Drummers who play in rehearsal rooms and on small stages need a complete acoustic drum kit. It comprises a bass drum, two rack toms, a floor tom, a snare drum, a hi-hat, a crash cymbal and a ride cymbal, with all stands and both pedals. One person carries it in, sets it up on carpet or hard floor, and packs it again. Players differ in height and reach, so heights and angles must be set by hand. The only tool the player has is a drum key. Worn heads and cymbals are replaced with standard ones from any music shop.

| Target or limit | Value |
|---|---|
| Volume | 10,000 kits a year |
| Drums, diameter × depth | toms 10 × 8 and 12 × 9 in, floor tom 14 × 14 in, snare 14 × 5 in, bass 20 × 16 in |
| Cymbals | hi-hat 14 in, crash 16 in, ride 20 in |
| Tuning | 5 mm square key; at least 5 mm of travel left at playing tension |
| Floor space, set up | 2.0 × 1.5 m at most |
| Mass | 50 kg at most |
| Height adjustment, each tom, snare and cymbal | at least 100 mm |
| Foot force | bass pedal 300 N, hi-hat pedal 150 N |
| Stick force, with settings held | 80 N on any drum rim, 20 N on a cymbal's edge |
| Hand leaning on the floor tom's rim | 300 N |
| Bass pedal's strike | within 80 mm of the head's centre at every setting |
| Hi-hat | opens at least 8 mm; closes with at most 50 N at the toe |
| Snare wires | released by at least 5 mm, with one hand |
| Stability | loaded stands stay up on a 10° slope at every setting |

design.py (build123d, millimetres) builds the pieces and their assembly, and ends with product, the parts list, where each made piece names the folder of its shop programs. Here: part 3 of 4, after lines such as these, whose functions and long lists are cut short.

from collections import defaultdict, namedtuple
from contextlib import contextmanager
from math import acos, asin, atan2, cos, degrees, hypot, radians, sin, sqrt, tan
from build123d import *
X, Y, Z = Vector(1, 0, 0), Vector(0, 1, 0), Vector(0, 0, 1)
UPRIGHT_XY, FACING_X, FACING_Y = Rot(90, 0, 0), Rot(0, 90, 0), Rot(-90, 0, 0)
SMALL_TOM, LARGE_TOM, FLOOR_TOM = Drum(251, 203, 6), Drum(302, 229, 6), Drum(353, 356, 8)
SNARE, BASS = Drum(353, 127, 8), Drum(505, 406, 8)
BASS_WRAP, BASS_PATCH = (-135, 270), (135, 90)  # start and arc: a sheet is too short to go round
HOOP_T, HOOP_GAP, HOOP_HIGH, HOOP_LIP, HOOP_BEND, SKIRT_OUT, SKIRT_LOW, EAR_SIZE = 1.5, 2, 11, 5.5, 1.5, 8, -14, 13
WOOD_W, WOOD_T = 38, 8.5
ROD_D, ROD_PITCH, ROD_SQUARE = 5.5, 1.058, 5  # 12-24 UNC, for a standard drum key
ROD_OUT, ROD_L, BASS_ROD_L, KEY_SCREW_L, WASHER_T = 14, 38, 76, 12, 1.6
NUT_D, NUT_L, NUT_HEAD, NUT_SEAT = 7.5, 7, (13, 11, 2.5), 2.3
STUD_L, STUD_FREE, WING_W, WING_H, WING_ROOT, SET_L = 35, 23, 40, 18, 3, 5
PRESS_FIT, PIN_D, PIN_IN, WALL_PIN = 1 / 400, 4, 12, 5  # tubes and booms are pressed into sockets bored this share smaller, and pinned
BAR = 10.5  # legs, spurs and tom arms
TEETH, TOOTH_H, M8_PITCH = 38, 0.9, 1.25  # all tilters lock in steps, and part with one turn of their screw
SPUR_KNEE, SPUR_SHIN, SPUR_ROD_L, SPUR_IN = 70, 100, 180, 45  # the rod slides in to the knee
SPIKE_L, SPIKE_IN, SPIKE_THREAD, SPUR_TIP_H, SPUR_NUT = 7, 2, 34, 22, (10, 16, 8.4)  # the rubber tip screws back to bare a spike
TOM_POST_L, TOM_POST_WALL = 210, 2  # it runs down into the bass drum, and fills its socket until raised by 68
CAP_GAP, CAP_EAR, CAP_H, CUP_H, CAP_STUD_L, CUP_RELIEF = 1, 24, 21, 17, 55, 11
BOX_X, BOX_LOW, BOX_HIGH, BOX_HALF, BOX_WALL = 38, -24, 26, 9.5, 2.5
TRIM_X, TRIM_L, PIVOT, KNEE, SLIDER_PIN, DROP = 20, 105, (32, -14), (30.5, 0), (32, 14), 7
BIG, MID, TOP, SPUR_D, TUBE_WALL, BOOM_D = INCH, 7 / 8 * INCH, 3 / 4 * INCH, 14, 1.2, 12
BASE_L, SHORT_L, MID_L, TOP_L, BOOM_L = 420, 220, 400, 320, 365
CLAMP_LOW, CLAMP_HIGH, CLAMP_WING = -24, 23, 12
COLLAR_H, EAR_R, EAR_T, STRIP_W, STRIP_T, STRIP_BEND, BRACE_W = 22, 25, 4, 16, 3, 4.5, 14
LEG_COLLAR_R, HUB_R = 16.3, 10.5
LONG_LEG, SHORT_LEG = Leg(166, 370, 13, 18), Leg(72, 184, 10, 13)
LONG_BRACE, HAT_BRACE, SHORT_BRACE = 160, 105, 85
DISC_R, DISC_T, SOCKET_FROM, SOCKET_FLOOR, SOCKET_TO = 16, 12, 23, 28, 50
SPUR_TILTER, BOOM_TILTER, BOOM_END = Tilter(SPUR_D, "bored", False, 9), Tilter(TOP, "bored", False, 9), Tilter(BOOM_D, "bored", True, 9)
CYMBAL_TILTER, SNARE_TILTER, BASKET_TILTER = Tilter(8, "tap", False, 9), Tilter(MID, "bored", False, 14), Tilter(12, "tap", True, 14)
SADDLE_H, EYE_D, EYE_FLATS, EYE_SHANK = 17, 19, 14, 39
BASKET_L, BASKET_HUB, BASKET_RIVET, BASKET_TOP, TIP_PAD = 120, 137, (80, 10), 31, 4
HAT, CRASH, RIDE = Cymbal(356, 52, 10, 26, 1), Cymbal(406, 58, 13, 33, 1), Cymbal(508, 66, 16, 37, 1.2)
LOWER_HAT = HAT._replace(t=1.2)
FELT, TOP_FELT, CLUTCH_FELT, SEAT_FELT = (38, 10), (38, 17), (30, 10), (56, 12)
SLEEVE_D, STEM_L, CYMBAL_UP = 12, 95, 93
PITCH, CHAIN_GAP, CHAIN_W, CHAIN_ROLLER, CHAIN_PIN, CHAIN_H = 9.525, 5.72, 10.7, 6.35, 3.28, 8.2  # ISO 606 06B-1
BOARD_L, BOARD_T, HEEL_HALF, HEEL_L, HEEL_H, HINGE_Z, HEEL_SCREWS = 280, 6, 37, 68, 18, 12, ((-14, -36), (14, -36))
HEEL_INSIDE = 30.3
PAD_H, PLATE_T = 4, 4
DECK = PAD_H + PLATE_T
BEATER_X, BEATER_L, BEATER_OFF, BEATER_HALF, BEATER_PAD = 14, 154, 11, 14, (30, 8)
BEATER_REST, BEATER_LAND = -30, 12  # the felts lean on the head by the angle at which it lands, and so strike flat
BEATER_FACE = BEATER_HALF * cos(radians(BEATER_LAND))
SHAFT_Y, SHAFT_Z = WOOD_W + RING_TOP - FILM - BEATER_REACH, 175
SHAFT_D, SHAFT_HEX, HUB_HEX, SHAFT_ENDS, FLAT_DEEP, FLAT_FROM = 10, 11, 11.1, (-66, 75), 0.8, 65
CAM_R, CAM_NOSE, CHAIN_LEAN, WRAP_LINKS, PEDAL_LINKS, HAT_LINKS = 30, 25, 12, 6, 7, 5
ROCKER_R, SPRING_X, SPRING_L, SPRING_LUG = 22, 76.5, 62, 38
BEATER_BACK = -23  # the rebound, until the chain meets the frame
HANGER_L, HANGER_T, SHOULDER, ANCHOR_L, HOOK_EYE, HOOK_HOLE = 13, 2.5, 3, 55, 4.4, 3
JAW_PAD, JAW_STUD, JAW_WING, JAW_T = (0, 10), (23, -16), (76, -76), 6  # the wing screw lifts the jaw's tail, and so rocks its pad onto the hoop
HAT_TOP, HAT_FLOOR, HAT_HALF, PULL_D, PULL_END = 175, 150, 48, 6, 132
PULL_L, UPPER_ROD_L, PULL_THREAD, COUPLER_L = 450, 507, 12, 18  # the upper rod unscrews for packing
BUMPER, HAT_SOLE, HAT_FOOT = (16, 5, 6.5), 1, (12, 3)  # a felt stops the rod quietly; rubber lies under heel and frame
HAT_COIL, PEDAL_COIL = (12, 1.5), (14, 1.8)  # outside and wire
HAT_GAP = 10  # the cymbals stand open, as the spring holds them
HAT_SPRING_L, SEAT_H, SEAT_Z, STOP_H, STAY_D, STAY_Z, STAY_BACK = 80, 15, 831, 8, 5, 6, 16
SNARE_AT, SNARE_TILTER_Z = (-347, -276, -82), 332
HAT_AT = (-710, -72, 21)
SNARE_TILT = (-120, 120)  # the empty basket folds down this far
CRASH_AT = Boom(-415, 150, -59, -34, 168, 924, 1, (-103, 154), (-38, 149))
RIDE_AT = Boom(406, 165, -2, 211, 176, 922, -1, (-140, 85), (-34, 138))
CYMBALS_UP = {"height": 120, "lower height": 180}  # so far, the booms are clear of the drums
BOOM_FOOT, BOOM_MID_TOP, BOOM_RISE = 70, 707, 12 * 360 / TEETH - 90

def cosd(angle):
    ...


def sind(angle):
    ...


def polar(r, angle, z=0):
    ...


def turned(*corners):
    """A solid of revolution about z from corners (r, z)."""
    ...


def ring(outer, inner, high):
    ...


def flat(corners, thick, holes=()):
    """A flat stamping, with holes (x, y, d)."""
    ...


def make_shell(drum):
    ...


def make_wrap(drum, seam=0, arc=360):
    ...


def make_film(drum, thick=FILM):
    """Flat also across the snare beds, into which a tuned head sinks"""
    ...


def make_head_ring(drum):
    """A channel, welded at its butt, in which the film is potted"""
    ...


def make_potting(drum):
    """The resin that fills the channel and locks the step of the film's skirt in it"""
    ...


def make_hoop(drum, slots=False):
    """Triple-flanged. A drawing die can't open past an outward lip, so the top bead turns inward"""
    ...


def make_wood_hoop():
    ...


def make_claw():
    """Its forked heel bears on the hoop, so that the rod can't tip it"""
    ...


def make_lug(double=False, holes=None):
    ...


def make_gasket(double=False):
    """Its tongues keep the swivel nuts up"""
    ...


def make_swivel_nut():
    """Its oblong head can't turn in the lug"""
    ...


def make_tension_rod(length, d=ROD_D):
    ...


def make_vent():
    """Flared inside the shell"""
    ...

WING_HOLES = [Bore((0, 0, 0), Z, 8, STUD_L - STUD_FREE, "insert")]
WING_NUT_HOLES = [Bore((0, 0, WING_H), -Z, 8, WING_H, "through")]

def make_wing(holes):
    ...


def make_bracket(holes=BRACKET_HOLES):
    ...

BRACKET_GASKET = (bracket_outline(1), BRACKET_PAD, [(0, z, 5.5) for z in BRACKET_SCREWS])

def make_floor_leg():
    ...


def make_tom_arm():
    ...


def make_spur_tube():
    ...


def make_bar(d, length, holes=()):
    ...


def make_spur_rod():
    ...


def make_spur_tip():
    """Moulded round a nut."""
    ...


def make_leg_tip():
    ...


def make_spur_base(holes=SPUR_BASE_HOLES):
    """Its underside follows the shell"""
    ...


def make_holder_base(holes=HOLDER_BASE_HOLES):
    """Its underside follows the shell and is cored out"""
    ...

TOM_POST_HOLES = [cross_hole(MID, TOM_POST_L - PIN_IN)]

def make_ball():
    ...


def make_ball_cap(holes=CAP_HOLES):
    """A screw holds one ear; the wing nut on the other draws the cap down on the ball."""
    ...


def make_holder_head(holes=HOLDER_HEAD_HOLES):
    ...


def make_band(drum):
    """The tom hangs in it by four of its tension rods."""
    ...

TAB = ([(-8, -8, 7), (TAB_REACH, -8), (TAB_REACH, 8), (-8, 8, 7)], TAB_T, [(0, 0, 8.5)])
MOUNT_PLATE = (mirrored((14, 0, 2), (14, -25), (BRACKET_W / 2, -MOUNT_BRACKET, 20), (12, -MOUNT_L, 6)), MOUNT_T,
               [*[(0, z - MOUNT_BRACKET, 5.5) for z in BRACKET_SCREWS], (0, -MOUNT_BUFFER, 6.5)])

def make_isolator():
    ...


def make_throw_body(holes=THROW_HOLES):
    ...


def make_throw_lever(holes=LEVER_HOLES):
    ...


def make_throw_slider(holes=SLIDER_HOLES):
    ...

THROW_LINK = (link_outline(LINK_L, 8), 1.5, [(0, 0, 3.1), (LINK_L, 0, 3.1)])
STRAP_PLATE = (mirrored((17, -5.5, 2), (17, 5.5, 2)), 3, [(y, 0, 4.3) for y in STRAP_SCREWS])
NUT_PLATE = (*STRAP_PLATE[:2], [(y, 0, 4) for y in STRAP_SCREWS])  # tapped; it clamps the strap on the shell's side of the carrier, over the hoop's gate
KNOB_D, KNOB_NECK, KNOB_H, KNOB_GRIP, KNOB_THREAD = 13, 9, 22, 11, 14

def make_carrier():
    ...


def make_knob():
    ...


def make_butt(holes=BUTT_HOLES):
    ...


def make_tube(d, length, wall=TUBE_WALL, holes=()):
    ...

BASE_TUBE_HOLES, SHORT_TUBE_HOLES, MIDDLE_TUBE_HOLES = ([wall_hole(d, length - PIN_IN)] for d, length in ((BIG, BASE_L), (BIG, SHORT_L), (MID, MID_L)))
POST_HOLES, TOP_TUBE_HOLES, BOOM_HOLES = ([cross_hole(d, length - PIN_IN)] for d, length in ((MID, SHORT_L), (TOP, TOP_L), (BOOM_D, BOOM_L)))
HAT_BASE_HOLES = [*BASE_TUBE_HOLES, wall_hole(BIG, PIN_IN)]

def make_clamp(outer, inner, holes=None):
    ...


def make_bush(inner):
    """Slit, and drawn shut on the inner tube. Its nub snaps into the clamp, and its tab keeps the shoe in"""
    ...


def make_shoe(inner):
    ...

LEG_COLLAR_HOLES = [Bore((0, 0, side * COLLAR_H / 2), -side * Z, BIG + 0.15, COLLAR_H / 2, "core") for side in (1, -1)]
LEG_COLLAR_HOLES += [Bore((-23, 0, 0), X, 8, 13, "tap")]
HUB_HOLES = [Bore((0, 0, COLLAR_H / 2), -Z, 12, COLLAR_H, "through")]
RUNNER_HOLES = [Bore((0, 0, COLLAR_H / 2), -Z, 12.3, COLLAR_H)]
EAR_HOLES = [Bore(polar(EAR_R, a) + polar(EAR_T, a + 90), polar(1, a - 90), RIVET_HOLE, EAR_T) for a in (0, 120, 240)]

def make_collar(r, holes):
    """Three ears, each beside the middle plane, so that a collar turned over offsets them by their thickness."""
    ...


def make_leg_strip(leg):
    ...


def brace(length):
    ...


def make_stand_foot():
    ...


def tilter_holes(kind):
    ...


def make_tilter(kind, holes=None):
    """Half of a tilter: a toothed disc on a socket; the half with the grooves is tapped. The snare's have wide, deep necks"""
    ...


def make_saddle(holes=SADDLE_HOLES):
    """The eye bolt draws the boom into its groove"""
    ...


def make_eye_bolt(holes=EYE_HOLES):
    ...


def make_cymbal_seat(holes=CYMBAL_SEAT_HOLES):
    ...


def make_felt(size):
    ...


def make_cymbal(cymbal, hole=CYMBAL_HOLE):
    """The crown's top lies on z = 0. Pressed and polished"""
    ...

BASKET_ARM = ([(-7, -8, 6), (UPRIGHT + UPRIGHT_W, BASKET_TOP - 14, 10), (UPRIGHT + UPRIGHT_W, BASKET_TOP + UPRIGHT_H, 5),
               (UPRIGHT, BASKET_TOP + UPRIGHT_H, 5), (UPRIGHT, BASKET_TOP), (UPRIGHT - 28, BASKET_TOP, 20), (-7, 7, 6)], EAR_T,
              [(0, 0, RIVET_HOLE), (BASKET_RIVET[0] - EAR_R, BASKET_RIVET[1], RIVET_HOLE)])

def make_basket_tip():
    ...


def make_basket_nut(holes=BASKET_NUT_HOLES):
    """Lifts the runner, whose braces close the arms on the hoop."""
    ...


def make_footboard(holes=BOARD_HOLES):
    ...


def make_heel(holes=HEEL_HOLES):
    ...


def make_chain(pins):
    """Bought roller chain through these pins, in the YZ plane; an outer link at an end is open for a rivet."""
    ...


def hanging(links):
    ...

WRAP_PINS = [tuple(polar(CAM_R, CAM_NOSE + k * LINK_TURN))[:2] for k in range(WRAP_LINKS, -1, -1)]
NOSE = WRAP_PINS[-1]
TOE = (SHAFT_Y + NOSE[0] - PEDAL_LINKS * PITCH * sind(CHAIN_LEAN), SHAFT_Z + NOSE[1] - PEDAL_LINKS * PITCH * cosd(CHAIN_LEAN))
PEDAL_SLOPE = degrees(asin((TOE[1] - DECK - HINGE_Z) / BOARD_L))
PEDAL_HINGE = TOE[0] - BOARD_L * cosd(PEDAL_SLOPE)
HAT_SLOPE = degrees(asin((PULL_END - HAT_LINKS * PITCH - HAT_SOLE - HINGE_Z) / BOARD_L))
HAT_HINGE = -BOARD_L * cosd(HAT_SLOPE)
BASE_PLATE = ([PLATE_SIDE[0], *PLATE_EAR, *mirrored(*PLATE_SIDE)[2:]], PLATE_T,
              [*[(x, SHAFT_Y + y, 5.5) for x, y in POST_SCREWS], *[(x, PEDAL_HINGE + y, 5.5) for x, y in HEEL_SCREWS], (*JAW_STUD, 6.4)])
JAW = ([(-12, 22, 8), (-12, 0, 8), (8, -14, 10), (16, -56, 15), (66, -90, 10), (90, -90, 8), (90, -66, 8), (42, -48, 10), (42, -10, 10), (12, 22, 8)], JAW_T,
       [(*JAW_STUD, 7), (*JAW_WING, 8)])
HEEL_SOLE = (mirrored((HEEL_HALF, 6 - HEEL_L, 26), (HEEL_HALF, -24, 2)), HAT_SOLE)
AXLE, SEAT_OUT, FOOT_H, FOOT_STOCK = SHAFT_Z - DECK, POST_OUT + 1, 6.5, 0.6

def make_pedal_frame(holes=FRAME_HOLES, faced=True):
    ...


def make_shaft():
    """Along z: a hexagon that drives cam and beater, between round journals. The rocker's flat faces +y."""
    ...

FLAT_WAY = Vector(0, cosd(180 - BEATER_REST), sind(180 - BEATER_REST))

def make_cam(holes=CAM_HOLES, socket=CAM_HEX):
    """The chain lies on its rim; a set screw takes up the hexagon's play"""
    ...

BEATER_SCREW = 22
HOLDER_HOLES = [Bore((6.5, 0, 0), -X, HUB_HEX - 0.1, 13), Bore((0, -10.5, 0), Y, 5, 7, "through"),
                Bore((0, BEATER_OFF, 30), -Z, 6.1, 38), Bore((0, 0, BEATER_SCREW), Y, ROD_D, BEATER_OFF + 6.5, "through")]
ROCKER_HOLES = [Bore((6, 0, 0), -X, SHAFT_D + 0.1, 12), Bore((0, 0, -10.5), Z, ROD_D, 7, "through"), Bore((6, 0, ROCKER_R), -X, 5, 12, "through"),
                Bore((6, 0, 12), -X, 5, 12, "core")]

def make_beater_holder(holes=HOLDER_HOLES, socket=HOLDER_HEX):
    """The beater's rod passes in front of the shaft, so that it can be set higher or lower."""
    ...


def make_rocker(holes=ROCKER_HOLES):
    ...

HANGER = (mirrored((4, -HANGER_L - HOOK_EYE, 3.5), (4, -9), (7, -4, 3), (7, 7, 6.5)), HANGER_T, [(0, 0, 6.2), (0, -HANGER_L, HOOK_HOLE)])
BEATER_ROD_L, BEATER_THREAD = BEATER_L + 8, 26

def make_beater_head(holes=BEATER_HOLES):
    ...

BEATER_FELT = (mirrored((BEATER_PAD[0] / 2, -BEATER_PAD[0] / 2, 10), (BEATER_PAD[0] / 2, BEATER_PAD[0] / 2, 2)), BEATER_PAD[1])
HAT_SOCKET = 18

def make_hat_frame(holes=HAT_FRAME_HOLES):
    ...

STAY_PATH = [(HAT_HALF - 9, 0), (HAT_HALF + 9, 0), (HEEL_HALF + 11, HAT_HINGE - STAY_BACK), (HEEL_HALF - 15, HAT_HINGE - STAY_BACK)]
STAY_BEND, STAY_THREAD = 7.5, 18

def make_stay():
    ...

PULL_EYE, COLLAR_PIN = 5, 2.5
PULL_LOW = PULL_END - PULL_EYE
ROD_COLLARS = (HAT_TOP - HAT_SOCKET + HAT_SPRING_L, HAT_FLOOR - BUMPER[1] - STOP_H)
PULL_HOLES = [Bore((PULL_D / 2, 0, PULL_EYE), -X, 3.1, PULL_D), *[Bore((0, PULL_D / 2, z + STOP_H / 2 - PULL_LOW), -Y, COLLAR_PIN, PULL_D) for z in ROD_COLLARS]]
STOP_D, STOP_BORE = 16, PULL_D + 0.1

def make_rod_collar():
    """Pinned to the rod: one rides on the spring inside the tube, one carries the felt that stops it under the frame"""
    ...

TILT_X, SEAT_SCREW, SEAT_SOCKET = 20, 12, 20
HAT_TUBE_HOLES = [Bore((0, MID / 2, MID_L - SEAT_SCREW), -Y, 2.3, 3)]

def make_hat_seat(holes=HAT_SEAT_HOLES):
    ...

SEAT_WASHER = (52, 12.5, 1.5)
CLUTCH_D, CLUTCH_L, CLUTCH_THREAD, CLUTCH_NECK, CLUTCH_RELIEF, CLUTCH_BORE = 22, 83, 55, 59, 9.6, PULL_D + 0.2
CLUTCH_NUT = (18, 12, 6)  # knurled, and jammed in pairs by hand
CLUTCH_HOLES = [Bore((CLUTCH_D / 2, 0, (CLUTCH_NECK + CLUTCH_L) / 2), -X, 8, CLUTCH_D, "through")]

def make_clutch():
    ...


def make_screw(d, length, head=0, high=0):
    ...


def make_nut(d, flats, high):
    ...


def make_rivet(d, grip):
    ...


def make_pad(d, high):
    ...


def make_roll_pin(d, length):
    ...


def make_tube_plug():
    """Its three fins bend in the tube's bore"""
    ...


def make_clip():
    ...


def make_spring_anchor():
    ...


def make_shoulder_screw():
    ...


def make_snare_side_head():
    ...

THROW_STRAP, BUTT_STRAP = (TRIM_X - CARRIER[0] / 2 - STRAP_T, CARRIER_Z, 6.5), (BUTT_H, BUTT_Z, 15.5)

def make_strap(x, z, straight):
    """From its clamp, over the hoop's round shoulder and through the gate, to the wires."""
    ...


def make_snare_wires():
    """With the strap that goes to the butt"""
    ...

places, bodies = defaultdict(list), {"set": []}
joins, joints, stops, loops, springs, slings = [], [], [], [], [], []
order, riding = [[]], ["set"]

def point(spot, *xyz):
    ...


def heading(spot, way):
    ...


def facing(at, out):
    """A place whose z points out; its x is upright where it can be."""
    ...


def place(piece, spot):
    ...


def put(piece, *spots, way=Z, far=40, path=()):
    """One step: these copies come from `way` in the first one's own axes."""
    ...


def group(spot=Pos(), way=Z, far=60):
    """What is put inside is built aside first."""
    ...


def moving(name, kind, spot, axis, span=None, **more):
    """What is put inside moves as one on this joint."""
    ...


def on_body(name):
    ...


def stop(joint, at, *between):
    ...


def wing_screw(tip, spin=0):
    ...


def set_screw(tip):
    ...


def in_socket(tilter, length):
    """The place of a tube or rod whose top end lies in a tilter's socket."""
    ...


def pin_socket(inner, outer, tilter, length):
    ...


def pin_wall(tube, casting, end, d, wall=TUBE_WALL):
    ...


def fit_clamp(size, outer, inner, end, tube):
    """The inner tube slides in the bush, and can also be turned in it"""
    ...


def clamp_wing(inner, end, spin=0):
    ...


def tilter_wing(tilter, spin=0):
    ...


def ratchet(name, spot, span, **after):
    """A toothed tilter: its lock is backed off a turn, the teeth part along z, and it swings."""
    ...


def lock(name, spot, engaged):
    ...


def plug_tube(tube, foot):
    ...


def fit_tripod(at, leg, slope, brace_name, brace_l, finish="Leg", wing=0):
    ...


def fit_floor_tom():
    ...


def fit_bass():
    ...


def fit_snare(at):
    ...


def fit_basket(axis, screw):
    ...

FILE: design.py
def fit_snare_stand():
    x, y, turn = SNARE_AT
    at, foot = Pos(x, y, 0) * Rot(0, 0, turn), 27
    end = at * Pos(0, 0, foot + SHORT_L) * Rot(0, 0, 150)
    head, basket = (at * Plane((0, DISC_T / 2, SNARE_TILTER_Z), x_dir=side * Z, z_dir=side * Y).location for side in (-1, 1))
    axis = at * Pos(0, DISC_T, SNARE_TILTER_Z)
    with group(way=-Y, far=700):
        tube = put("Short base tube", end * Pos(0, 0, -SHORT_L))
        fit_tripod(at, SHORT_LEG, 29, "Short brace", SHORT_BRACE)
        plug_tube(tube, at * Pos(0, 0, foot))
        clamp, bush = fit_clamp("Large", BIG, MID, end, tube)
        mouth = foot + SHORT_L + CLAMP_HIGH - SNARE_TILTER_Z
        span = (mouth + SOCKET_TO, mouth + SOCKET_FLOOR + SHORT_L)
        with moving("snare height", "slide", end, Z, span, comes_out=True) as height:
            height["holds_by"] = [bush, post := put("Post", in_socket(head, SHORT_L), far=250)]
            tilter = put("Snare tilter", head, way=-X)
            stop("snare height", span[0], tilter, clamp)
            pin_socket(post, tilter, head, 32)
            with ratchet("snare tilt", basket, SNARE_TILT, **{"snare height": 150}) as tilt:
                with group(basket, far=30):
                    tilt["holds_by"] = [half := put("Basket tilter", basket), tilter]
                    screw = put("Basket screw", axis * Pos(0, 0, SOCKET_FLOOR + 3 + BASKET_L))  # class 8.8; it ends short of the tap's lead
                    joins.append([screw, half, "glue"])  # screwed in with thread locker
                    tips = fit_basket(axis, screw)
                with lock("snare tilt", head, STUD_FREE - DISC_T):
                    tilter_wing(head)
        clamp_wing(MID, end)
    with on_body("snare tilt"), group(far=300):
        hoop = fit_snare(axis * Pos(0, 0, BASKET_HUB + BASKET_TOP + TIP_PAD + HOOP_HIGH + HOOP_T + SNARE.depth / 2) * Rot(0, 0, 90))
    joins.extend([hoop, tip, "rests"] for tip in tips)  # the tips also pinch the hoop


def fit_boom(name, stand, head, tilter):
    back, along = Vector(heading(head, Z)), polar(cosd(BOOM_RISE), stand.turn, sind(BOOM_RISE))
    saddle, out = Plane(head.position, x_dir=along, z_dir=-back).location, back * stand.hand
    hinge = head.position - back * SADDLE_H + along * stand.reach + out * DISC_T / 2
    boom_end, stem = Plane(hinge, x_dir=-along, z_dir=-out).location, Plane(hinge, x_dir=Z, z_dir=out).location
    unit, under = name.lower(), riding[-1]
    raised = {f"{unit} {tube}": far for tube, far in CYMBALS_UP.items()}
    with ratchet(f"{unit} angle", saddle, stand.swing, **raised) as angle:
        angle["holds_by"] = [seat := put("Saddle", saddle), tilter]
        put("Eye bolt", eye := saddle * Pos(0, 0, SADDLE_H), far=70)
        tail = stand.reach - SOCKET_FLOOR - BOOM_L
        span = (DISC_R - 0.3 + SOCKET_TO - stand.reach, DISC_R - tail)
        with moving(f"{unit} boom", "slide", eye, X, span, comes_out=True) as boom:  # it also turns in the eye
            boom["holds_by"] = [seat, rod := put("Boom", in_socket(boom_end, BOOM_L), far=260)]
            half = put("Boom end", boom_end, way=-X)
            stop(boom["name"], span[0], half, seat)
            pin_socket(rod, half, boom_end, 22)
            with ratchet(f"{unit} tilt", stem, stand.tilt, **raised) as tilt:
                tilt["holds_by"] = [put("Cymbal tilter", stem), half]
                fit_cymbal(f"{name} cymbal", RIDE if name == "Ride" else CRASH, tilt["holds_by"][0], Pos(hinge + out * DISC_T / 2 + Z * CYMBAL_UP))
            with lock(f"{unit} tilt", stem, STUD_FREE - DISC_T):
                tilter_wing(stem, 25)
        with on_body(under):
            put("Tilter washer", head * Pos(0, 0, DISC_T))
        with lock(f"{unit} angle", head, WING_H):
            put("Wing nut", head * Pos(0, 0, DISC_T + WASHER_T) * Rot(0, 0, 70))


def fit_boom_stand(name, stand):
    at, back, unit = Pos(stand.x, stand.y, 0), polar(1, stand.turn + 90 * stand.hand), name.lower()
    head = Plane(Vector(stand.x, stand.y, stand.height) - back * DISC_T / 2, x_dir=-Z, z_dir=back).location
    lower = at * Pos(0, 0, BOOM_FOOT + BASE_L) * Rot(0, 0, 90)
    upper = at * Pos(0, 0, BOOM_MID_TOP) * Rot(0, 0, 90 - 90 * stand.hand)
    with group(way=-X * stand.hand, far=700):
        tube = put("Base tube", lower * Pos(0, 0, -BASE_L))
        fit_tripod(at * Rot(0, 0, stand.legs), LONG_LEG, 42, "Long brace", LONG_BRACE, wing=-120 * stand.hand)
        plug_tube(tube, at * Pos(0, 0, BOOM_FOOT))
        large, bush = fit_clamp("Large", BIG, MID, lower, tube)
        mouth = BOOM_FOOT + BASE_L + CLAMP_HIGH - BOOM_MID_TOP
        span = (mouth - CLAMP_LOW, mouth + MID_L)
        with moving(f"{unit} lower height", "slide", lower, Z, span, comes_out=True, after={f"{unit} height": 120}) as height:
            height["holds_by"] = [bush, tube := put("Middle tube", upper * Pos(0, 0, -MID_L), far=250)]
            small, bush = fit_clamp("Small", MID, TOP, upper, tube)
            stop(height["name"], span[0], small, large)
            mouth = BOOM_MID_TOP + CLAMP_HIGH - stand.height
            span = (mouth + SOCKET_TO, mouth + SOCKET_FLOOR + TOP_L)
            with moving(f"{unit} height", "slide", upper, Z, span, comes_out=True, after={height["name"]: 60}) as height:
                height["holds_by"] = [bush, tube := put("Top tube", in_socket(head, TOP_L), far=250)]
                tilter = put("Boom tilter", head, way=-X)
                pin_socket(tube, tilter, head, 28)
                stop(height["name"], span[0], tilter, small)
                fit_boom(name, stand, head, tilter)
            clamp_wing(TOP, upper, 90 * (stand.hand < 0))
        clamp_wing(MID, lower)


def fit_cymbal(name, cymbal, tilter, crown):
    stem = put("Cymbal stem", crown * Pos(0, 0, TOP_FELT[1] + WING_H - 3))
    joins.append([stem, tilter, "glue"])  # thread locker
    under = crown * Pos(0, 0, -cymbal.t - FELT[1])
    for piece, spot in (("Seat nut", under * Pos(0, 0, -12)), ("Cymbal seat", under), ("Felt", under), (name, crown), ("Top felt", crown), ("Wing nut", crown * Pos(0, 0, TOP_FELT[1]))):
        put(piece, spot, far=70)

def fit_footboard(name, hinge, slope, span=None):
    with moving(name, "hinge", hinge * Pos(0, 0, HINGE_Z), -X, span):
        put("Footboard", hinge * Pos(0, 0, HINGE_Z) * Rot(slope, 0, 0), way=Y, far=20)
    for side in (1, -1):
        pin = put("Hinge pin", hinge * facing((side * (HEEL_HALF - 16), 0, HINGE_Z), side * X))
        joins.append([pin, f"Heel-{len(places['Heel'])}", "press"])


def chain_rivet(spot):
    put("Chain rivet", spot * Pos(CHAIN_W / 2, 0, 0) * FACING_X, far=12)

def fit_hi_hat():
    x, y, turn = HAT_AT
    at, floor = Pos(x, y, 0) * Rot(0, 0, turn), HAT_TOP - HAT_SOCKET
    end, seat, eye = at * Pos(0, 0, floor + BASE_L) * Rot(0, 0, 90), at * Pos(0, 0, SEAT_Z) * Rot(0, 0, 10), at * Pos(0, 0, PULL_END)
    with group(way=-X, far=700):
        frame = put("Hat frame", at)
        spring = put("Hat spring", at * Pos(0, 0, floor), far=100)
        with moving("hi-hat", "slide", eye, -Z, (0, HAT_GAP)):
            lower = put("Pull rod", at * Pos(0, 0, PULL_LOW), far=150)
            bumper = put("Hat bumper", at * Pos(0, 0, HAT_FLOOR - BUMPER[1]), way=-Z, far=25)
            for z, way, far in zip(ROD_COLLARS, (Z, -Z), (PULL_L, 25)):
                collar = put("Rod collar", at * Pos(0, 0, z), way=way, far=far)
                pin = put("Collar pin", at * facing((0, -STOP_D / 2, z + STOP_H / 2), Y))
                joins.extend([pin, piece, "press"] for piece in (collar, lower))
            joins.append([put("Rod coupler", at * Pos(0, 0, PULL_LOW + PULL_L - COUPLER_L / 2)), lower, "glue"])  # thread locker
            rod = put("Upper rod", at * Pos(0, 0, PULL_LOW + PULL_L))
        springs.append({"copy": spring, "from": ["set", point(at, 0, 0, floor)], "to": ["hi-hat", point(at, 0, 0, floor + HAT_SPRING_L)]})
        with group(far=PULL_L + UPPER_ROD_L):
            tube = put("Hat base tube", end * Pos(0, 0, -BASE_L))
            fit_tripod(at * Rot(0, 0, 90), LONG_LEG, 53, "Hat brace", HAT_BRACE, "Black", 120)
            clamp, bush = fit_clamp("Large", BIG, MID, end, tube)
            mouth = floor + BASE_L + CLAMP_HIGH - SEAT_Z
            with moving("hat height", "slide", end, Z, (mouth + SEAT_SOCKET, mouth + MID_L), comes_out=True, after={"clutch": 160}) as height:
                height["holds_by"] = [bush, put("Hat tube", seat * Pos(0, 0, -MID_L), far=200)]
                cup = put("Hat seat", seat)
                put("Seat screw", seat * facing((0, 13.76, -SEAT_SCREW), Y))
                with group(way=-Z, far=30):
                    put("Tilt screw", seat * Pos(TILT_X, 0, SEAT_H - 25) * Rot(180, 0, 0))
                    put("Jam nut", seat * Pos(TILT_X, 0, -4.5))
            stop("hat height", height["range"][0], cup, clamp)
            clamp_wing(MID, end)
        pin_wall(tube, frame, end * Pos(0, 0, 2 * PIN_IN - BASE_L), BIG)
        hinge = at * Pos(0, HAT_HINGE, HAT_SOLE)
        with group(hinge, -Y, 80):
            heel = put("Heel", hinge)
            fit_footboard("hat pedal", hinge, HAT_SLOPE)
        for flip in (0, 180):
            side = at * Pos(0, 0, HAT_SOLE + STAY_Z) * Rot(0, flip, 0)  # hooked in the frame, bolted to the heel
            wall = side * Pos(0, HAT_HINGE - STAY_BACK, 0) * FACING_X
            with group(side, X, 20):
                put("Stay", side)
                put("Jam nut", wall * Pos(0, 0, HEEL_HALF - 0.05), way=-Z, far=20)
            put("Lock nut", wall * Pos(0, 0, HEEL_INSIDE - 0.15) * Rot(180, 0, 0), far=12)
        joins.append([put("Heel sole", hinge * Pos(0, 0, -HAT_SOLE), way=-Z), heel, "glue"])
        joins.extend([foot, frame, "glue"] for foot in put("Hat foot", *[at * Pos(x, 0, HAT_FOOT[1]) for x in (-22, 22)], way=-Z))
        toe = eye * Pos(0, 0, -HAT_LINKS * PITCH)
        with on_body("hi-hat"), moving("hat chain", "hinge", eye, X):  # taut, it moves as one link
            put("Hat chain", eye, way=Y, far=20)
            chain_rivet(eye)
            chain_rivet(toe)
        loops.append({"between": ["hat chain", "hat pedal"], "at": point(toe), "axis": heading(toe, X)})
        z = SEAT_H
        for piece, high, flip in (("Seat washer", SEAT_WASHER[2], 0), ("Seat felt", SEAT_FELT[1], 0), ("Lower hat cymbal", 0, 180)):
            with on_body("hat height"):
                bottom = put(piece, seat * Pos(0, 0, z) * Rot(flip, 0, 0), way=-Z if flip else Z, far=300)
            joins.append([bottom, cup, "rests"])
            cup, z = bottom, z + high
        crown = Pos(x, y, SEAT_Z + z + 2 * HAT.height + HAT.t + LOWER_HAT.t + HAT_GAP)
        under = -HAT.t - CLUTCH_FELT[1]
        clutch = crown * Pos(0, 0, under - 16)
        span = (-HAT_GAP, PULL_LOW + PULL_L + UPPER_ROD_L - clutch.position.Z)
        with on_body("hi-hat"), moving("clutch", "slide", clutch, Z, span, comes_out=True) as gap:
            with group(far=250):
                put("Clutch", clutch)
                nut = CLUTCH_NUT[2]
                stack = [("Clutch nut", CLUTCH_FELT[1] + nut), ("Clutch nut", CLUTCH_FELT[1]), ("Clutch felt", 0), ("Hat cymbal", 0),
                         ("Clutch felt", under), ("Clutch nut", under - nut), ("Clutch nut", under - 2 * nut)]
                top = [put(piece, crown * Pos(0, 0, z), way=-Z, far=70) for piece, z in stack][3]
            gap["holds_by"] = [wing_screw(clutch * facing((PULL_D / 2, 0, CLUTCH_HOLES[0].at[2]), X)), rod]
    stop("clutch", -HAT_GAP, top, bottom)
    stop("hi-hat", 0, bumper, frame)
    stop("hi-hat", HAT_GAP, top, bottom)


def fit_pedal(batter):
    shaft, hinge = Pos(0, SHAFT_Y, SHAFT_Z), Pos(0, PEDAL_HINGE, DECK)
    swing = BEATER_LAND - BEATER_REST
    jaw = Pos(0, 0, DECK + WOOD_T + PAD_H)
    with group(way=-Y, far=450):
        plate = put("Base plate", Pos(0, 0, PAD_H))
        pads = put("Pad", *[Pos(x, y, PAD_H) for x, y in ((0, 14), (-52, -105), (52, -105), (0, PEDAL_HINGE - 10))], way=-Z)
        joins.extend([pad, plate, "glue"] for pad in pads)
        frame = put("Pedal frame", Pos(0, SHAFT_Y, DECK))
        put("Heel", hinge)
        put("Base screw", *[Pos(x, y, PAD_H) * Rot(180, 0, 0) for x, y, _ in BASE_PLATE[2][:-1]])
        put("Jaw screw", Pos(*JAW_STUD, PAD_H) * Rot(180, 0, 0))
        put("Thin nut", Pos(*JAW_STUD, DECK))
        with group():
            strap = put("Hoop jaw", jaw)
            joins.append([put("Pad", jaw * Pos(*JAW_PAD), way=-Z), strap, "glue"])
        put("Washer", jaw * Pos(*JAW_STUD, JAW_T))
        put("Jaw nut", jaw * Pos(*JAW_STUD, JAW_T + WASHER_T))
        wing_screw(Pos(*JAW_WING, DECK), -35)
        fit_footboard("bass pedal", hinge, PEDAL_SLOPE)
        with moving("beater", "hinge", shaft, -X, (BEATER_BACK, swing)):
            with group():
                put("Cam", shaft)
                put("Cam chain", shaft)
                chain_rivet(shaft * Pos(0, *WRAP_PINS[0]))
            arm = shaft * Pos(BEATER_X, 0, 0) * Rot(-BEATER_REST, 0, 0)
            put("Beater holder", arm)
            put("Shaft", shaft * Plane.YZ.location, far=150)
            for side in (1, -1):
                seat = shaft * facing((side * (SEAT_OUT - 5), 0, 0), side * X)
                with on_body("set"):
                    outer = place("Bearing outer", seat)
                order[-1].append({"put": [outer, place("Bearing inner", seat)], "from": [side, 0, 0], "travel": 20})
                joins.append([outer, frame, "press"])
            put("Shaft clip", shaft * Pos(-SEAT_OUT - 1.05, 0, 0) * FACING_X, way=-X, far=20)
            for x in (-10, BEATER_X):
                set_screw(shaft * facing(X * x + FLAT_WAY * SHAFT_HEX / 2, FLAT_WAY))
            rocker = shaft * Pos(SEAT_OUT + 6, 0, 0) * Rot(180, 0, 0)
            put("Rocker", rocker, way=X)
            put("Key screw", rocker * facing((0, 0, FLAT_DEEP - SHAFT_D / 2 - KEY_SCREW_L), -Z), far=15)
            pin = Pos(SPRING_X, SHAFT_Y, SHAFT_Z - ROCKER_R)
            with moving("spring hanger", "hinge", pin, X):
                put("Spring hanger", pin * Pos(-HANGER_T / 2, 0, 0) * Plane.YZ.location)
            put("Spring pin", rocker * Pos(6, 0, ROCKER_R) * FACING_X)
            beater = arm * Pos(0, BEATER_OFF, BEATER_L)
            with group(arm):
                rod = put("Beater rod", beater * Pos(0, 0, -BEATER_L))
                head = put("Beater head", beater)
                faces = [beater * Rot(0, 0, turn) * Rot(-BEATER_LAND, 0, 0) * Pos(0, -BEATER_FACE, -3) * UPRIGHT_XY for turn in (0, 180)]
                felts = [put("Beater felt", face) for face in faces]
                joins.extend([piece, head, "glue"] for piece in (rod, *felts))  # the rod is screwed in, with glue as its lock
            put("Key screw", arm * facing((0, BEATER_OFF - 3 - KEY_SCREW_L, BEATER_SCREW), -Y), far=15)
            nose, toe = shaft * Pos(0, *NOSE), Pos(0, *TOE)
            with moving("pedal chain", "hinge", nose, X):
                order[-1].append({"put": [place("Pedal chain", nose * Rot(-CHAIN_LEAN, 0, 0))], "in_place": "opened"})
                chain_rivet(toe)
        loops.append({"between": ["pedal chain", "bass pedal"], "at": point(toe), "axis": [1, 0, 0]})
        hook = pin * Pos(0, 0, -HANGER_L - 0.4 - SPRING_L)
        lug = Pos(SPRING_X, SHAFT_Y, DECK + SPRING_LUG)
        with group(far=50):
            put("Spring anchor", hook * Pos(0, 0, HOOK_EYE - 0.35))
            put("Thin nut", lug * Pos(0, 0, 6), way=-Z)
        put("Spring nut", lug * Rot(180, 0, 0), path=[Z * 21, X * 40])
        springs.append({"copy": put("Pedal spring", hook, way=X), "from": ["set", point(hook)], "to": ["spring hanger", point(hook, 0, 0, SPRING_L)]})
    stop("beater", swing, felts[1], batter)
    return swing


def copies(piece, shape):
    return [spot * shape for spot in places[piece]]


if __name__ == "__main__":
    swing = fit_pedal(fit_bass())
    fit_boom_stand("Crash", CRASH_AT)
    fit_boom_stand("Ride", RIDE_AT)
    fit_floor_tom()
    fit_hi_hat()
    fit_snare_stand()
    assembly = Compound(children=[
        *copies("Small tom shell", make_shell(SMALL_TOM)),  # Small tom shell
        *copies("Small tom wrap", make_wrap(SMALL_TOM)),  # Small tom wrap
        *copies("Large tom shell", make_shell(LARGE_TOM)),  # Large tom shell
        *copies("Large tom wrap", make_wrap(LARGE_TOM)),  # Large tom wrap
        *copies("Floor tom shell", make_shell(FLOOR_TOM)),  # Floor tom shell
        *copies("Floor tom wrap", make_wrap(FLOOR_TOM)),  # Floor tom wrap
        *copies("Snare shell", make_shell(SNARE)),  # Snare shell
        *copies("Snare wrap", make_wrap(SNARE)),  # Snare wrap
        *copies("Bass shell", make_shell(BASS)),  # Bass shell
        *copies("Bass wrap", make_wrap(BASS, *BASS_WRAP)),  # Bass wrap
        *copies("Bass wrap patch", make_wrap(BASS, *BASS_PATCH)),  # Bass wrap patch
        *copies("Coated film 10", make_film(SMALL_TOM)),  # Coated film 10
        *copies("Clear film 10", make_film(SMALL_TOM)),  # Clear film 10
        *copies("Head ring 10", make_head_ring(SMALL_TOM)),  # Head ring 10
        *copies("Potting 10", make_potting(SMALL_TOM)),  # Potting 10
        *copies("Hoop 10", make_hoop(SMALL_TOM)),  # Hoop 10
        *copies("Coated film 12", make_film(LARGE_TOM)),  # Coated film 12
        *copies("Clear film 12", make_film(LARGE_TOM)),  # Clear film 12
        *copies("Head ring 12", make_head_ring(LARGE_TOM)),  # Head ring 12
        *copies("Potting 12", make_potting(LARGE_TOM)),  # Potting 12
        *copies("Hoop 12", make_hoop(LARGE_TOM)),  # Hoop 12
        *copies("Coated film 14", make_film(SNARE)),  # Coated film 14
        *copies("Clear film 14", make_film(SNARE)),  # Clear film 14
        *copies("Head ring 14", make_head_ring(SNARE)),  # Head ring 14
        *copies("Potting 14", make_potting(SNARE)),  # Potting 14
        *copies("Hoop 14", make_hoop(SNARE)),  # Hoop 14
        *copies("Black film 20", make_film(BASS)),  # Black film 20
        *copies("Clear film 20", make_film(BASS)),  # Clear film 20
        *copies("Head ring 20", make_head_ring(BASS)),  # Head ring 20
        *copies("Potting 20", make_potting(BASS)),  # Potting 20
        *copies("Snare side hoop", make_hoop(SNARE, slots=True)),  # Snare side hoop
        *copies("Bass hoop", make_wood_hoop()),  # Bass hoop
        *copies("Claw", make_claw()),  # Claw
        *copies("Lug", make_lug()),  # Lug
        *copies("Snare lug", make_lug(double=True)),  # Snare lug
        *copies("Gasket", make_gasket()),  # Gasket
        *copies("Snare gasket", make_gasket(double=True)),  # Snare gasket
        *copies("Swivel nut", make_swivel_nut()),  # Swivel nut
        *copies("Tension rod", make_tension_rod(ROD_L)),  # Tension rod
        *copies("Bass rod", make_tension_rod(BASS_ROD_L)),  # Bass rod
        *copies("Key screw", make_tension_rod(KEY_SCREW_L)),  # Key screw
        *copies("Vent", make_vent()),  # Vent
        *copies("Wing", make_wing(WING_HOLES)),  # Wing
        *copies("Wing nut", make_wing(WING_NUT_HOLES)),  # Wing nut
        *copies("Bracket", make_bracket()),  # Bracket
        *copies("Bracket gasket", flat(*BRACKET_GASKET)),  # Bracket gasket
        *copies("Floor leg", make_floor_leg()),  # Floor leg
        *copies("Leg tip", make_leg_tip()),  # Leg tip
        *copies("Spur base", make_spur_base()),  # Spur base
        *copies("Spur tilter", make_tilter(SPUR_TILTER)),  # Spur tilter
        *copies("Spur tube", make_spur_tube()),  # Spur tube
        *copies("Spur clamp", make_clamp(SPUR_D, BAR)),  # Spur clamp
        *copies("Spur rod", make_spur_rod()),  # Spur rod
        *copies("Spur tip", make_spur_tip()),  # Spur tip
        *copies("Holder base", make_holder_base()),  # Holder base
        *copies("Tom post", make_tube(MID, TOM_POST_L, TOM_POST_WALL, TOM_POST_HOLES)),  # Tom post
        *copies("Holder head", make_holder_head()),  # Holder head
        *copies("Ball cap", make_ball_cap()),  # Ball cap
        *copies("Arm ball", make_ball()),  # Arm ball
        *copies("Tom arm", make_tom_arm()),  # Tom arm
        *copies("Small tom band", make_band(SMALL_TOM)),  # Small tom band
        *copies("Large tom band", make_band(LARGE_TOM)),  # Large tom band
        *copies("Mount tab", flat(*TAB)),  # Mount tab
        *copies("Mount plate", flat(*MOUNT_PLATE)),  # Mount plate
        *copies("Isolator", make_isolator()),  # Isolator
        *copies("Throw body", make_throw_body()),  # Throw body
        *copies("Throw lever", make_throw_lever()),  # Throw lever
        *copies("Throw link", flat(*THROW_LINK)),  # Throw link
        *copies("Throw slider", make_throw_slider()),  # Throw slider
        *copies("Knob", make_knob()),  # Knob
        *copies("Strap carrier", make_carrier()),  # Strap carrier
        *copies("Strap plate", flat(*STRAP_PLATE)),  # Strap plate
        *copies("Nut plate", flat(*NUT_PLATE)),  # Nut plate
        *copies("Butt", make_butt()),  # Butt
        *copies("Base tube", make_tube(BIG, BASE_L, holes=BASE_TUBE_HOLES)),  # Base tube
        *copies("Hat base tube", make_tube(BIG, BASE_L, holes=HAT_BASE_HOLES)),  # Hat base tube
        *copies("Short base tube", make_tube(BIG, SHORT_L, holes=SHORT_TUBE_HOLES)),  # Short base tube
        *copies("Middle tube", make_tube(MID, MID_L, holes=MIDDLE_TUBE_HOLES)),  # Middle tube
        *copies("Hat tube", make_tube(MID, MID_L, holes=HAT_TUBE_HOLES)),  # Hat tube
        *copies("Post", make_tube(MID, SHORT_L, holes=POST_HOLES)),  # Post
        *copies("Top tube", make_tube(TOP, TOP_L, holes=TOP_TUBE_HOLES)),  # Top tube
        *copies("Large clamp", make_clamp(BIG, MID)),  # Large clamp
        *copies("Large bush", make_bush(MID)),  # Large bush
        *copies("Large shoe", make_shoe(MID)),  # Large shoe
        *copies("Small clamp", make_clamp(MID, TOP)),  # Small clamp
        *copies("Small bush", make_bush(TOP)),  # Small bush
        *copies("Small shoe", make_shoe(TOP)),  # Small shoe

        *copies("Leg collar", make_collar(LEG_COLLAR_R, LEG_COLLAR_HOLES + EAR_HOLES)),  # Leg collar
        *copies("Black collar", make_collar(LEG_COLLAR_R, LEG_COLLAR_HOLES + EAR_HOLES)),  # Black collar
        *copies("Long leg", make_leg_strip(LONG_LEG)),  # Long leg
        *copies("Short leg", make_leg_strip(SHORT_LEG)),  # Short leg
        *copies("Long brace", flat(*brace(LONG_BRACE))),  # Long brace
        *copies("Hat brace", flat(*brace(HAT_BRACE))),  # Hat brace
        *copies("Short brace", flat(*brace(SHORT_BRACE))),  # Short brace
        *copies("Stand foot", make_stand_foot()),  # Stand foot
        *copies("Snare tilter", make_tilter(SNARE_TILTER)),  # Snare tilter
        *copies("Basket tilter", make_tilter(BASKET_TILTER)),  # Basket tilter
        *copies("Boom tilter", make_tilter(BOOM_TILTER)),  # Boom tilter
        *copies("Boom end", make_tilter(BOOM_END)),  # Boom end
        *copies("Cymbal tilter", make_tilter(CYMBAL_TILTER)),  # Cymbal tilter
        *copies("Saddle", make_saddle()),  # Saddle
        *copies("Eye bolt", make_eye_bolt()),  # Eye bolt
        *copies("Boom", make_bar(BOOM_D, BOOM_L, BOOM_HOLES)),  # Boom
        *copies("Cymbal seat", make_cymbal_seat()),  # Cymbal seat
        *copies("Felt", make_felt(FELT)),  # Felt
        *copies("Top felt", make_felt(TOP_FELT)),  # Top felt
        *copies("Crash cymbal", make_cymbal(CRASH)),  # Crash cymbal
        *copies("Ride cymbal", make_cymbal(RIDE)),  # Ride cymbal
        *copies("Hat cymbal", make_cymbal(HAT)),  # Hat cymbal
        *copies("Lower hat cymbal", make_cymbal(LOWER_HAT)),  # Lower hat cymbal
        *copies("Basket nut", make_basket_nut()),  # Basket nut
        *copies("Basket runner", make_collar(HUB_R, RUNNER_HOLES + EAR_HOLES)),  # Basket runner
        *copies("Basket hub", make_collar(HUB_R, HUB_HOLES + EAR_HOLES)),  # Basket hub
        *copies("Basket arm", flat(*BASKET_ARM)),  # Basket arm
        *copies("Basket tip", make_basket_tip()),  # Basket tip
        *copies("Footboard", make_footboard()),  # Footboard
        *copies("Heel", make_heel()),  # Heel
        *copies("Heel sole", flat(*HEEL_SOLE)),  # Heel sole
        *copies("Hat frame", make_hat_frame()),  # Hat frame
        *copies("Stay", make_stay()),  # Stay
        *copies("Pull rod", make_bar(PULL_D, PULL_L, PULL_HOLES)),  # Pull rod
        *copies("Upper rod", make_bar(PULL_D, UPPER_ROD_L)),  # Upper rod
        *copies("Hat bumper", ring(BUMPER[0], BUMPER[2], BUMPER[1])),  # Hat bumper
        *copies("Rod collar", make_rod_collar()),  # Rod collar
        *copies("Hat spring", ring(HAT_COIL[0], HAT_COIL[0] - 2 * HAT_COIL[1], HAT_SPRING_L)),  # Hat spring
        *copies("Hat seat", make_hat_seat()),  # Hat seat
        *copies("Seat washer", ring(*SEAT_WASHER)),  # Seat washer
        *copies("Seat felt", make_felt(SEAT_FELT)),  # Seat felt
        *copies("Clutch", make_clutch()),  # Clutch
        *copies("Clutch nut", ring(*CLUTCH_NUT)),  # Clutch nut
        *copies("Clutch felt", make_felt(CLUTCH_FELT)),  # Clutch felt
        *copies("Base plate", flat(*BASE_PLATE)),  # Base plate
        *copies("Pedal frame", make_pedal_frame()),  # Pedal frame
        *copies("Hoop jaw", flat(*JAW)),  # Hoop jaw
        *copies("Shaft", make_shaft()),  # Shaft
        *copies("Cam", make_cam()),  # Cam
        *copies("Beater holder", make_beater_holder()),  # Beater holder
        *copies("Rocker", make_rocker()),  # Rocker
        *copies("Spring hanger", flat(*HANGER)),  # Spring hanger
        *copies("Beater rod", make_bar(6, BEATER_ROD_L)),  # Beater rod
        *copies("Beater head", make_beater_head()),  # Beater head
        *copies("Beater felt", flat(*BEATER_FELT)),  # Beater felt
        *copies("Pedal spring", ring(PEDAL_COIL[0], PEDAL_COIL[0] - 2 * PEDAL_COIL[1], SPRING_L)),  # Pedal spring
        *copies("Lug screw", make_screw(4, 12, 12, 3.5)),  # Lug screw
        *copies("Shell screw", make_screw(5, 14, 14, 4)),  # Shell screw
        *copies("Mount screw", make_screw(5, 10, 9.5, 3.7)),  # Mount screw
        *copies("Base screw", make_screw(5, 10, 9.5, 2.75)),  # Base screw
        *copies("Jaw screw", make_screw(6, 35, 10.5, 3.3)),  # Jaw screw
        *copies("Cap screw", make_screw(8, 35, 14, 4.4)),  # Cap screw
        *copies("Cap stud", make_screw(8, CAP_STUD_L)),  # Cap stud
        *copies("Buffer screw", make_screw(6, 10, 10.5, 3.3)),  # Buffer screw
        *copies("Buffer", turned((0, -30), (10, -30), (10, 0), (3, 0), (3, -8), (0, -8))),  # Buffer
        *copies("Seat screw", make_screw(2.9, 9.5, 5.5, 2.4)),  # Seat screw
        *copies("Tube plug", make_tube_plug()),  # Tube plug
        *copies("Strap screw", make_tension_rod(10, 4)),  # Strap screw
        *copies("Carrier screw", make_tension_rod(16, 4)),  # Carrier screw
        *copies("Spring pin", make_shoulder_screw()),  # Spring pin
        *copies("Tilt screw", make_screw(5, 25, 11, 8)),  # Tilt screw
        *copies("Set screw", make_screw(5, SET_L)),  # Set screw
        *copies("Collar screw", make_screw(8, 10)),  # Collar screw
        *copies("Wing stud", make_screw(8, STUD_L)),  # Wing stud
        *copies("Cymbal stem", make_screw(8, STEM_L)),  # Cymbal stem
        *copies("Basket screw", make_screw(12, BASKET_L)),  # Basket screw
        *copies("Trim rod", make_screw(5, TRIM_L)),  # Trim rod
        *copies("Spring anchor", make_spring_anchor()),  # Spring anchor
        *copies("Washer", ring(12, 6.4, WASHER_T)),  # Washer
        *copies("Tilter washer", ring(16, 8.4, WASHER_T)),  # Tilter washer
        *copies("Lock nut", make_nut(5, 8, 6.2)),  # Lock nut
        *copies("Jaw nut", make_nut(6, 10, 7)),  # Jaw nut
        *copies("Thin nut", make_nut(6, 10, 3)),  # Thin nut
        *copies("Rod coupler", make_nut(PULL_D, 10, COUPLER_L)),  # Rod coupler
        *copies("Spur nut", make_nut(*SPUR_NUT)),  # Spur nut
        *copies("Spur lock nut", make_nut(*SPUR_NUT[:2], 5)),  # Spur lock nut
        *copies("Jam nut", make_nut(5, 8, 2.5)),  # Jam nut
        *copies("Seat nut", make_nut(8, 13, 4)),  # Seat nut
        *copies("Spring nut", turned((3, 0), (6, 0), (6, 7.8), (12, 7.8), (12, 13.8), (3, 13.8))),  # Spring nut
        *copies("Leg rivet", make_rivet(5, EAR_T + 2 * STRIP_T)),  # Leg rivet
        *copies("Short rivet", make_rivet(5, 2 * EAR_T)),  # Short rivet
        *copies("Pivot rivet", make_rivet(4, 2 * BOX_HALF)),  # Pivot rivet
        *copies("Link rivet", make_rivet(3, 7.2)),  # Link rivet
        *copies("Chain rivet", make_rivet(3, CHAIN_W)),  # Chain rivet
        *copies("Hinge pin", make_bar(5, 16)),  # Hinge pin
        *copies("Roll pin 5", make_roll_pin(PIN_D, WALL_PIN)),  # Roll pin 5
        *copies("Roll pin 22", make_roll_pin(PIN_D, 22)),  # Roll pin 22
        *copies("Roll pin 28", make_roll_pin(PIN_D, 28)),  # Roll pin 28
        *copies("Roll pin 32", make_roll_pin(PIN_D, 32)),  # Roll pin 32
        *copies("Collar pin", make_roll_pin(COLLAR_PIN, STOP_D)),  # Collar pin
        *copies("Shaft clip", make_clip()),  # Shaft clip
        *copies("Bearing inner", ring(12.9, SHAFT_D, 5)),  # Bearing inner
        *copies("Bearing outer", ring(19, 13, 5)),  # Bearing outer
        *copies("Pad", make_pad(20, PAD_H)),  # Pad
        *copies("Hat foot", make_pad(*HAT_FOOT)),  # Hat foot
        *copies("Cam chain", make_chain(WRAP_PINS)),  # Cam chain
        *copies("Pedal chain", make_chain(hanging(PEDAL_LINKS))),  # Pedal chain
        *copies("Hat chain", make_chain(hanging(HAT_LINKS))),  # Hat chain
        *copies("Snare side head", make_snare_side_head()),  # Snare side head
        *copies("Snare wires", make_snare_wires()),  # Snare wires
        *copies("Throw strap", make_strap(*THROW_STRAP)),  # Throw strap
    ])

    made = {
        ("plywood", "maple"): "Small tom shell, Large tom shell, Floor tom shell, Snare shell, Bass shell",
        ("maple", "maple"): "Bass hoop",
        ("PVC", "#587080 plastic"): "Small tom wrap, Large tom wrap, Floor tom wrap, Snare wrap, Bass wrap, Bass wrap patch",
        ("PET", "#e6e3e8 plastic"): "Coated film 10, Coated film 12, Coated film 14",
        ("PET", "clear"): "Clear film 10, Clear film 12, Clear film 14, Clear film 20",
        ("PET", "#3c3a44 plastic"): "Black film 20",
        ("aluminium 6063-T6", "aluminium"): "Head ring 10, Head ring 12, Head ring 14, Head ring 20",
        ("steel DC01", "chrome"): "Hoop 10, Hoop 12, Hoop 14, Snare side hoop, Claw, Throw link, Strap plate, Nut plate, Seat washer, Spring hanger",
        ("steel DC01", "zinc steel"): "Large shoe, Small shoe",
        ("mild steel S235", "chrome"): "Floor leg, Spur tube, Spur rod, Small tom band, Large tom band, Mount tab, Mount plate, Strap carrier, "
        "Base tube, Hat base tube, Short base tube, Middle tube, Hat tube, Post, Tom post, Top tube, Long leg, Short leg, Long brace, Hat brace, Short brace, Boom, Basket arm, Stay, Pull rod, Upper rod",
        ("structural steel S355", "chrome"): "Tom arm",
        ("alloy steel 42CrMo4", "chrome"): "Beater rod",
        ("structural steel S355", "black paint"): "Base plate, Hoop jaw",
        ("cold-heading steel C10C", "chrome"): "Swivel nut, Tension rod, Bass rod, Key screw, Eye bolt, Arm ball",
        ("free-cutting steel 11SMnPb30", "chrome"): "Knob, Rod collar, Clutch, Clutch nut, Shaft",
        ("brass C260", "chrome"): "Vent",
        ("brass C260", "brass"): "Crash cymbal, Ride cymbal, Hat cymbal, Lower hat cymbal",
        ("zinc", "chrome"): "Lug, Snare lug, Wing, Wing nut, Bracket, Spur base, Spur tilter, Spur clamp, Holder base, Holder head, Ball cap, Throw body, Throw lever, "
        "Throw slider, Butt, Large clamp, Small clamp, Leg collar, Snare tilter, Basket tilter, Boom tilter, Boom end, Cymbal tilter, Saddle, Basket nut, Basket runner, Basket hub",
        ("zinc", "black paint"): "Black collar, Cam, Beater holder, Rocker",
        ("aluminium A380", "black paint"): "Footboard, Heel, Hat frame, Pedal frame",
        ("rubber", "black rubber"): "Gasket, Snare gasket, Bracket gasket, Leg tip, Spur tip, Isolator, Stand foot, Basket tip, Heel sole",
        ("PA6", "black plastic"): "Large bush, Small bush, Cymbal seat, Hat seat, Beater head",
        ("felt", "black felt"): "Felt, Top felt, Seat felt, Clutch felt, Hat bumper",
        ("felt", "#d9c3a0 felt"): "Beater felt",
        ("spring steel", "steel"): "Hat spring, Pedal spring",
    }
    pieces = {name: {"folder": name.lower().replace(" ", "_"), "material": material, "finish": finish}
              for (material, finish), names in made.items() for name in names.split(", ")}
    for name, piece in pieces.items():
        if "film" in name:
            piece["folder"] = "film_" + name[-2:]
        if "bush" in name:
            piece["flexible"] = True
    pieces["Vent"]["set"] = True

    def thread(male, d, pitch, start, end):
        return [{"male": male, "d": d, "pitch": pitch, "from": [0, 0, start], "to": [0, 0, end]}]

    for name, planned in {"Tension rod": (True, ROD_D, ROD_PITCH, -ROD_L, -2), "Bass rod": (True, ROD_D, ROD_PITCH, -BASS_ROD_L, -30),
                          "Swivel nut": (False, ROD_D, ROD_PITCH, -NUT_HEAD[2], NUT_L), "Wing nut": (False, 8, 1.25, 0, WING_H),
                          "Eye bolt": (True, 8, 1.25, -EYE_D / 2 - EYE_SHANK, -EYE_D), "Clutch": (True, 12, 1.75, 0, CLUTCH_THREAD),
                          "Beater rod": (True, 6, 1, BEATER_ROD_L - BEATER_THREAD, BEATER_ROD_L), "Beater head": (False, 6, 1, -8, 10),
                          "Key screw": (True, ROD_D, ROD_PITCH, -KEY_SCREW_L, -2), "Clutch nut": (False, 12, 1.75, 0, CLUTCH_NUT[2]),
                          "Pull rod": (True, PULL_D, 1, PULL_L - PULL_THREAD, PULL_L), "Upper rod": (True, PULL_D, 1, 0, PULL_THREAD),
                          "Spur rod": (True, SPUR_NUT[0], 1.5, SPUR_ROD_L - SPIKE_THREAD, SPUR_ROD_L - SPIKE_L), "Knob": (False, 5, 0.8, 0, KNOB_THREAD),
                          "Cymbal seat": (False, 8, 1.25, -8, 24)}.items():
        pieces[name]["threads"] = thread(*planned)
    pieces["Stay"]["threads"] = [{"male": True, "d": 5, "pitch": 0.8, "from": [*STAY_PATH[-1], 0], "to": [STAY_PATH[-1][0] + STAY_THREAD, STAY_PATH[-1][1], 0]}]
    for name, hole, pitch in (("Cymbal tilter", tilter_holes(CYMBAL_TILTER)[0], M8_PITCH), ("Basket tilter", tilter_holes(BASKET_TILTER)[0], 1.75),
                              ("Beater holder", HOLDER_HOLES[3], ROD_PITCH), ("Rocker", ROCKER_HOLES[1], ROD_PITCH)):
        pieces[name]["threads"] = [{"male": False, "d": hole.d, "pitch": pitch, "from": list(hole.at), "to": list(Vector(hole.at) + hole.along * hole.depth)}]
